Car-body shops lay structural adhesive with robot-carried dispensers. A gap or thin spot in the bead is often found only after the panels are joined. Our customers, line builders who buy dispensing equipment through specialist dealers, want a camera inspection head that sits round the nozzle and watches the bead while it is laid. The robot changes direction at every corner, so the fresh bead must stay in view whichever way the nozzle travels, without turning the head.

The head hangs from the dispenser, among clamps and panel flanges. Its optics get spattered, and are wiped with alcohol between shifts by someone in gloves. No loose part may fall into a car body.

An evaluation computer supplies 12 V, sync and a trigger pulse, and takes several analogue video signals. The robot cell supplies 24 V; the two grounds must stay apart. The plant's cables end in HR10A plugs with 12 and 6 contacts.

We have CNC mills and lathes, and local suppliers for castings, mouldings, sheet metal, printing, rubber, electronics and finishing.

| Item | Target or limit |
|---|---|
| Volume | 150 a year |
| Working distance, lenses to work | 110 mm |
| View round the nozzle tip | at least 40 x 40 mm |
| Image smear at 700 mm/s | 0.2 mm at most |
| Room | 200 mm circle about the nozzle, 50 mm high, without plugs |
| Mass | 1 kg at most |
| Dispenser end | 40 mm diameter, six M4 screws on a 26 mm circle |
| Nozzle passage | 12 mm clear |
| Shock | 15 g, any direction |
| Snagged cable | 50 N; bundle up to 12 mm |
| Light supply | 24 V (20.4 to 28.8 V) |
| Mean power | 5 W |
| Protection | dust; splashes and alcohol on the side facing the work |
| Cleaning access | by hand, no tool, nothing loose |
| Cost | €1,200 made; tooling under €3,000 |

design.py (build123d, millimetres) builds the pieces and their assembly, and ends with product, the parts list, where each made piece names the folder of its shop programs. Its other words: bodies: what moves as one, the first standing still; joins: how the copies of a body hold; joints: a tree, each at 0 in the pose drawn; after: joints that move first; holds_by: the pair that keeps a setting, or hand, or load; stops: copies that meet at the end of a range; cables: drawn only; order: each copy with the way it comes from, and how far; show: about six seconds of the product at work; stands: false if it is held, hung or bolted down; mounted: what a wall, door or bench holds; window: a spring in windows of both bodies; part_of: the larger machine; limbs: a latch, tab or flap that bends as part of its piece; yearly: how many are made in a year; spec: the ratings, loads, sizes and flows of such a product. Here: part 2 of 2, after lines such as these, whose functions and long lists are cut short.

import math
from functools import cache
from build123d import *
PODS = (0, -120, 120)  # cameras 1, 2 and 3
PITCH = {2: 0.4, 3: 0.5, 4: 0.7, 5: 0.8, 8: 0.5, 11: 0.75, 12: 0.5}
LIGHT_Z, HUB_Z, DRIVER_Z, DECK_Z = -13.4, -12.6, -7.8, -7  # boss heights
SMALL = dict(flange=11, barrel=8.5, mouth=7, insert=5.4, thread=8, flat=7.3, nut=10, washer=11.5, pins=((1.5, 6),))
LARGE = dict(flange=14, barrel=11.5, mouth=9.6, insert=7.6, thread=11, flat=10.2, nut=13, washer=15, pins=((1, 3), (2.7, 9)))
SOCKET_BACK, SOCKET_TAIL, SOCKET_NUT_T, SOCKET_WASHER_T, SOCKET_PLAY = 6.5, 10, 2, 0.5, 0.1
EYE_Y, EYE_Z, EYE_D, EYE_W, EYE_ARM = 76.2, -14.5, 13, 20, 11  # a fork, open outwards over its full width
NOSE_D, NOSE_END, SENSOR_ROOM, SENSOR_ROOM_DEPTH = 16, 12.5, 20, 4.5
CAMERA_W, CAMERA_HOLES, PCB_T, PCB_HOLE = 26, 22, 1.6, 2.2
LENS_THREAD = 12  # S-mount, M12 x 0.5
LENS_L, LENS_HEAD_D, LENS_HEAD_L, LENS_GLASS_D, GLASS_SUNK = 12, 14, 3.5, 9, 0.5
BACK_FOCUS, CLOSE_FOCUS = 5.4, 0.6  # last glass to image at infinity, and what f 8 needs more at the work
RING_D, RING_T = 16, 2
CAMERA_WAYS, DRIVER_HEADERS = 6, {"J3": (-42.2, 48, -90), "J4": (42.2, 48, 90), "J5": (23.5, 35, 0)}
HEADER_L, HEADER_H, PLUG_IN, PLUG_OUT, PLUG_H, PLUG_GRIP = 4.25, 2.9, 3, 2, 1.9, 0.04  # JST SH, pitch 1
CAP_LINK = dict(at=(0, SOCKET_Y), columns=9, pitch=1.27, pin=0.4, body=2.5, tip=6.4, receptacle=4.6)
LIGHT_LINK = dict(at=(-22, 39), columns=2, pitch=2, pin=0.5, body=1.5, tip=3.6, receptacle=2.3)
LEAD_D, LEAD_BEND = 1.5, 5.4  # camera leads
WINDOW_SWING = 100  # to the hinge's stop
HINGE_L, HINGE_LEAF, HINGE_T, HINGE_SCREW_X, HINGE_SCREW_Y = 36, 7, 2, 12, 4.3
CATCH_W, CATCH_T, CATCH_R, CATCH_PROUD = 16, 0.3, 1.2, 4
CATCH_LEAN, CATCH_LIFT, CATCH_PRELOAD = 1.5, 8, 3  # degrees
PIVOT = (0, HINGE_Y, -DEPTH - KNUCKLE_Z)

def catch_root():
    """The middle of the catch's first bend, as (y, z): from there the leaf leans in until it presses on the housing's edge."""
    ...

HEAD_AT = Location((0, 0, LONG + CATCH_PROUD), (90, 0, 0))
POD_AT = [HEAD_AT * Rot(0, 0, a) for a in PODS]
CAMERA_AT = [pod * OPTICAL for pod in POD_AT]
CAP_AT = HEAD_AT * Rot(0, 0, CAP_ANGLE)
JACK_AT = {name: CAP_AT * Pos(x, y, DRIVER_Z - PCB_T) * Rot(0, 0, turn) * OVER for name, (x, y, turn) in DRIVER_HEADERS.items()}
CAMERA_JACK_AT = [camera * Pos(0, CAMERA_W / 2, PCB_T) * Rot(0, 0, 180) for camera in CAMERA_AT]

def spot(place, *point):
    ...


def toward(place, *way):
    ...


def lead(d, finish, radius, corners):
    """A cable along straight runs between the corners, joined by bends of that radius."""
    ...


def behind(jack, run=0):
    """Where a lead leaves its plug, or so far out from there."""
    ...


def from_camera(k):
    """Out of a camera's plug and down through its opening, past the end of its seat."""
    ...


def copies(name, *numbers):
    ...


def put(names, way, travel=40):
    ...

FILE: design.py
def thread(d, male, start, end):
    return {"male": male, "d": d, "pitch": PITCH[d], "from": [0, 0, start], "to": [0, 0, end]}


def made(folder, material, finish, **more):
    return {"folder": folder, "material": material, "finish": finish, **more}


def bought(name, material, finish, grams, **more):
    return {"bought": name, "material": material, "finish": finish, "grams": grams, **more}


def socket_pieces(use, name, kind, grams):
    return {f"{use} socket": bought(name, "zinc", "nickel", grams, threads=[thread(kind["thread"], True, 0, -SOCKET_BACK)]),
            f"{use} insert": bought(name, "PBT-GF30", "black plastic", grams / 10),
            f"{use} pin": bought(name, "brass C360", "gold", 0.03),
            f"{use} socket washer": bought(f"washer {kind['thread']} as supplied with HR10A", "brass C260", "nickel", grams / 14),
            f"{use} socket nut": bought(f"hexagon nut M{kind['thread']} x {PITCH[kind['thread']]}, {kind['nut']} over flats, as supplied with HR10A",
                                        "brass C360", "nickel", grams / 4, threads=[thread(kind["thread"], False, SOCKET_NUT_T, 0)])}


def link_pieces(use, link):
    size = f"2 x {link['columns']}, pitch {link['pitch']}, gold contacts, 1 A"
    return {f"{use} {half}": bought(f"board-to-board {half} {size}", "PBT-GF30", "black plastic", 0.04 * link["columns"]) for half in ("header", "receptacle")}


def camera_steps(k):
    n, back, front = k + 1, toward(CAMERA_AT[k], 0, 0, 1), toward(CAMERA_AT[k], 0, 0, -1)
    return [{"group": f"camera {n}", "steps": [
        {"put": [f"Camera seat-{n}"]},
        put([f"Camera board-{n}", f"Image sensor-{n}"], back, 20), put([f"Camera header-{n}"], back, 20),
        put(copies("Board screw", *range(4 * k + 1, 4 * k + 5)), back, 20),
        {"group": f"lens {n}", "steps": [{"put": [f"Lens barrel-{n}", f"Lens glass-{n}"]}, put([f"Lock ring-{n}"], back, 15)]},
        put([f"@lens {n}"], front, 20),
        put([f"Camera plug-{n}"], toward(CAMERA_JACK_AT[k], 0, -1, 0), 10)]},
        put([f"@camera {n}"], BACK), put(copies("Seat screw", 2 * n - 1, 2 * n), BACK)]


def socket_steps(use, pins):
    return [put([f"{use} socket-1", f"{use} insert-1", *pins], BACK, 20),
            put([f"{use} socket washer-1"], FRONT, 20), put([f"{use} socket nut-1"], FRONT, 20)]


BACK, FRONT = toward(HEAD_AT, 0, 0, 1), toward(HEAD_AT, 0, 0, -1)
AL, BLACK, VIOLET = "aluminium 6061-T6", "#24242c anodised aluminium", "#3b3242 anodised aluminium"
CAMERA = "monochrome board camera 26 x 26, 1/3 inch global shutter, external sync, exposure by trigger pulse width, 12 V 1 W"
LENS = f"S-mount lens M12 x 0.5, f 8, F2.8, back focus {BACK_FOCUS} from the last glass"
HINGE = f"stainless torque hinge {HINGE_L} x {2 * HINGE_LEAF} x {HINGE_T}, 0.15 N m, with {WINDOW_SWING} degree stop"
LEAD_Z = DRIVER_Z - PCB_T - HEADER_H / 2
POWER_PINS, VIDEO_PINS = copies("Power pin", *range(1, 7)), copies("Video pin", *range(1, 13))
DRIVER_PARTS = {"J1": "Cap receptacle-1", "J2": "Light receptacle-1", **dict(zip(DRIVER_HEADERS, copies("Camera header", 4, 5, 6)))}
WINDOW = ["Window frame-1", "Window pane-1", "Catch-1", *copies("Catch screw", 1, 2), "Moving hinge leaf-1", *copies("Hinge screw", 1, 2)]

product = {
    "name": "Three-camera bead inspection head, 110 mm",
    "yearly": 150,
    "pieces": {
        "Housing": made("housing", AL, BLACK),
        "Flange": made("flange", AL, "#1c221f anodised aluminium", inside="aluminium"),
        "Pod cover": made("pod_cover", AL, VIOLET),
        "Connector cap": made("connector_cap", AL, "#2b2733 anodised aluminium"),
        "Cable bracket": made("cable_bracket", "steel C45", "blackened steel"),
        "Camera seat": made("camera_seat", AL, BLACK, threads=[thread(LENS_THREAD, False, -SENSOR_ROOM_DEPTH, -NOSE_END)]),
        "Window frame": made("window_frame", AL, BLACK),
        "Window pane": made("window_pane", "PC", "clear"),
        "Catch": made("catch", "stainless spring steel 301", "stainless steel", flexible=True),
        "Pod gasket": made("pod_gasket", "rubber NBR", "black rubber"),
        "Cap gasket": made("cap_gasket", "rubber NBR", "black rubber"),
        "Rim seal": made("rim_seal", "foam", "black rubber"),
        "Bore seal": made("bore_seal", "foam", "black rubber"),
        "Lens baffle": made("lens_baffle", "rubber NBR", "black rubber"),
        "Thermal pad": made("thermal_pad", "silicone", "#7fa3c8 plastic"),
        "Socket board": made("socket_board", "FR4", "green"),
        "Driver board": made("driver_board", "FR4", "green"),
        "Light board": made("light_board", "FR4", "black"),
        "Flange screw": {"bought": "ISO4762 M5x16", "finish": "zinc steel"},
        "Cover screw": {"bought": "ISO4762 M3x14", "finish": "zinc steel"},
        "Cap screw": {"bought": "ISO4762 M3x10", "finish": "zinc steel"},
        "Seat screw": {"bought": "ISO4762 M3x8", "finish": "zinc steel"},
        "Board screw": {"bought": "ISO4762 M2x5", "finish": "zinc steel"},
        "Catch screw": {"bought": "ISO4762 M2x4", "finish": "zinc steel"},
        "Hinge screw": {"bought": "ISO4762 M2x5", "finish": "zinc steel"},
        "Dowel": {"bought": "ISO2338 3x8"},
        "Seat dowel": {"bought": "ISO2338 2.5x6"},
        "Fixed hinge leaf": bought(HINGE, "stainless steel 304", "stainless steel", 4.6),
        "Moving hinge leaf": bought(HINGE, "stainless steel 304", "stainless steel", 4.6),
        "Safety washer": bought("serrated safety washer S5, 5.3 x 9 x 0.6", "spring steel", "zinc steel", 0.2),
        "Label": bought("self-adhesive polyester label 25.4 x 12.7", "PET", "#d5d8de plastic", 0.05),
        "Camera board": bought(CAMERA, "FR4", "#1f6b3a plastic", 4),
        "Image sensor": bought(CAMERA, "glass", "#30384a plastic", 0.7),
        "Lens barrel": bought(LENS, AL, "black paint", 2.2, threads=[thread(LENS_THREAD, True, 0, LENS_HEAD_L - LENS_L)]),
        "Lens glass": bought(LENS, "glass", "clear", 1.8),
        "Lock ring": bought("S-mount lock ring M12 x 0.5", AL, "black paint", 0.45, threads=[thread(LENS_THREAD, False, RING_T, 0)]),
        **socket_pieces("Power", "Hirose HR10A-7R-6PB receptacle, dip type, 2 A", SMALL, 2.5),
        **socket_pieces("Video", "Hirose HR10A-10R-12PB receptacle, dip type, 2 A", LARGE, 4.2),
        **link_pieces("Cap", CAP_LINK), **link_pieces("Light", LIGHT_LINK),
        "Camera header": bought(f"JST SH header SM{CAMERA_WAYS:02d}B-SRSS-TB, 1 A 50 V", "PA6", "#e8dfc8 plastic", 0.24),
        "Camera plug": bought(f"JST SH keyed plug SHR-{CAMERA_WAYS:02d}V-S, 1 A 50 V", "PBT-GF30", "white plastic", 0.18),
    },
    "bodies": {"head": ["Housing-1"], "window": WINDOW},
    # The flange's dowel is shut in between two blind holes. Label, seals, baffles and pads are self-adhesive; the pane lies on transfer tape.
    "joins": [
        ["Label-1", "Housing-1", "glue"], ["Window pane-1", "Window frame-1", "glue"],
        ["Rim seal-1", "Housing-1", "glue"], ["Bore seal-1", "Housing-1", "glue"],
        *[[baffle, "Light board-1", "glue"] for baffle in copies("Lens baffle", 1, 2, 3)],
        *[[f"Lens glass-{n}", f"Lens barrel-{n}", "glue"] for n in (1, 2, 3)],
        *[[pad, "Housing-1", "glue"] for pad in copies("Thermal pad", 1, 2, 3, 4)],
        *[[f"{part}-{n}", f"Camera board-{n}", "solder"] for part in ("Image sensor", "Camera header") for n in (1, 2, 3)],
        *[[dowel, "Housing-1", "press"] for dowel in copies("Seat dowel", *range(1, 7))],
        *[[part, "Driver board-1", "solder"] for part in DRIVER_PARTS.values()],
        *[[part, "Socket board-1", "solder"] for part in (*POWER_PINS, *VIDEO_PINS, "Cap header-1")],
        ["Light header-1", "Light board-1", "solder"],
        # The plugs hold by their friction lock and pull out by hand
        *[[f"Camera plug-{n}", f"Camera header-{n}", "press"] for n in range(1, 7)],
    ],
    # No axis is driven. A thumb lifts the catch off its keeper, the seals push the window ajar, and it swings on its hinge: 15 degrees
    # round a fitted nozzle, and right open without one. The hinge's friction, twice the window's 0.07 N m, holds it wherever it is left.
    # For a change it comes off with the hinge's two screws in the rim. Pressed on to its land with about 18 N, it snaps shut;
    # the catch then holds in plain tension, 10 N from the seals and 7 N more in a shock of 15 g.
    "limbs": [{"name": "catch", "of": "Catch-1", "box": [[-CATCH_W, -20, CATCH_R], [CATCH_W, 0, 30]],
               "at": spot(HEAD_AT, 0, catch_root()[0] - CATCH_R - CATCH_T / 2, catch_root()[1]), "axis": [1, 0, 0], "range": [0, CATCH_LIFT]}],
    "joints": [{"name": "window", "type": "hinge", "on": "head", "moves": "window", "at": spot(HEAD_AT, *PIVOT), "axis": [1, 0, 0],
                "range": [0, WINDOW_SWING], "after": {"catch": CATCH_LIFT}, "holds_by": ["Moving hinge leaf-1", "Fixed hinge leaf-1"]}],
    "stops": [{"joint": "window", "at": 0, "between": ["Window frame-1", "Housing-1"]},
              {"joint": "window", "at": WINDOW_SWING, "between": ["Moving hinge leaf-1", "Housing-1"]}],
    # Two rails with separate grounds; both reach the driver board from the sockets through the socket board and its link, J1.
    # 12 V, 0.25 A, from the evaluation computer through the video socket and a resettable fuse, for cameras 1, 2 and 3: each has 12 V,
    #   ground, video, two sync lines and the trigger through J3, J4 or J5 and a six-wire lead.
    # 24 V (20.4 to 28.8), 0.45 A in the flash, from the robot cell through the power socket, a resettable fuse and a diode, for the light:
    #   six strings of eight red LEDs, each held at 70 mA by its own regulator, through the light board's link, J2.
    # One trigger pulse from the computer opens all three shutters and, through an optocoupler and a MOSFET, lights the LEDs for as long:
    #   0.24 ms as a rule, 1 ms at most. There is no motor, brake or stop button: stopping belongs to the robot cell.
    "cables": [
        lead(LEAD_D, "grey plastic", LEAD_BEND, [*from_camera(0), behind(JACK_AT["J3"], 7), behind(JACK_AT["J3"])]),
        lead(LEAD_D, "grey plastic", LEAD_BEND, [*from_camera(1), behind(JACK_AT["J4"], 7), behind(JACK_AT["J4"])]),
        lead(LEAD_D, "grey plastic", LEAD_BEND, [*from_camera(2), spot(POD_AT[2], -19, 62, LEAD_Z), spot(POD_AT[2], -32, 27, LEAD_Z),
                                                 spot(POD_AT[1], 32, 24, LEAD_Z), spot(POD_AT[1], 14, 28, LEAD_Z),
                                                 behind(JACK_AT["J5"], 14), behind(JACK_AT["J5"])]),
    ],
    "order": [
        {"put": ["Housing-1"]},
        put(["Dowel-1"], BACK), put(["Flange-1"], BACK),
        put(copies("Safety washer", 1, 2, 3), BACK), put(copies("Flange screw", 1, 2, 3), BACK),
        put(copies("Seat dowel", *range(1, 7)), BACK),
        *[step for k in range(len(PODS)) for step in camera_steps(k)],
        put(copies("Thermal pad", 1, 2, 3, 4), FRONT),
        {"group": "driver", "steps": [{"put": ["Driver board-1"]}, put([*copies("Camera header", 4, 5, 6), "Light receptacle-1"], FRONT, 10),
                                      put(["Cap receptacle-1"], BACK, 10)]},
        put(["@driver"], FRONT), put(copies("Board screw", 13, 14, 15, 16), FRONT),
        *[{"put": [plug], "path": [[3.5 * v for v in toward(jack, 0, -1, 0)], [30 * v for v in FRONT]]}
          for plug, jack in zip(copies("Camera plug", 4, 5, 6), JACK_AT.values())],
        {"group": "light", "steps": [{"put": ["Light board-1"]}, put(["Light header-1"], BACK, 10)]},
        put(["@light"], FRONT), put(copies("Board screw", *range(17, 23)), FRONT),
        {"group": "cap", "steps": [
            {"put": ["Connector cap-1"]}, *socket_steps("Power", POWER_PINS), *socket_steps("Video", VIDEO_PINS),
            {"group": "socket board", "steps": [{"put": ["Socket board-1"]}, put(["Cap header-1"], FRONT, 10)]},
            put(["@socket board"], FRONT, 20), put(["Cap gasket-1"], FRONT, 20)]},
        put(["@cap"], BACK), put(["Cap screw-1"], BACK), put(["Cable bracket-1"], BACK), put(copies("Cover screw", 7, 8), BACK),
        put(copies("Pod gasket", 1, 2, 3), BACK),
        *[put([cover], BACK) for cover in copies("Pod cover", 1, 2, 3)], put(copies("Cover screw", *range(1, 7)), BACK),
        put([*copies("Lens baffle", 1, 2, 3), "Bore seal-1", "Rim seal-1"], FRONT),
        {"group": "window", "steps": [{"put": ["Window frame-1"]}, put(["Window pane-1"], BACK, 10), put(["Catch-1"], FRONT),
                                      put(["Moving hinge leaf-1", "Fixed hinge leaf-1"], FRONT, 10),
                                      put([*copies("Catch screw", 1, 2), *copies("Hinge screw", 1, 2)], FRONT, 10)]},
        put(["@window"], FRONT), put(copies("Hinge screw", 3, 4), FRONT),
        put(["Label-1"], BACK),
    ],
    "show": [{"light": True, "seconds": 0.6}, {"light": False, "seconds": 0.3}, {"light": True, "seconds": 0.6}, {"light": False, "seconds": 0.3},
             {"move": {"catch": CATCH_LIFT}, "seconds": 0.5}, {"move": {"window": WINDOW_SWING}, "seconds": 1.2},
             {"move": {"window": 0}, "seconds": 1.2}, {"move": {"catch": 0}, "seconds": 0.3}, {"light": True, "seconds": 1}],
    "stands": False, "mounted": ["Flange-1"], "part_of": "adhesive dispenser on a robot",
    "spec": {"grams": 740, "volts": 24, "watts": 5, "mates": [["Flange-1", "PCD 26"]],
             "loads": [{"on": "Housing-1", "newtons": 120, "way": [0, 0, -1]},  # 15 g on the whole head
                       {"on": "Cable bracket-1", "newtons": 50, "way": FRONT, "at": spot(CAP_AT, EYE_D / 2 + 1, EYE_Y, EYE_Z)}]},  # a snagged cable
}
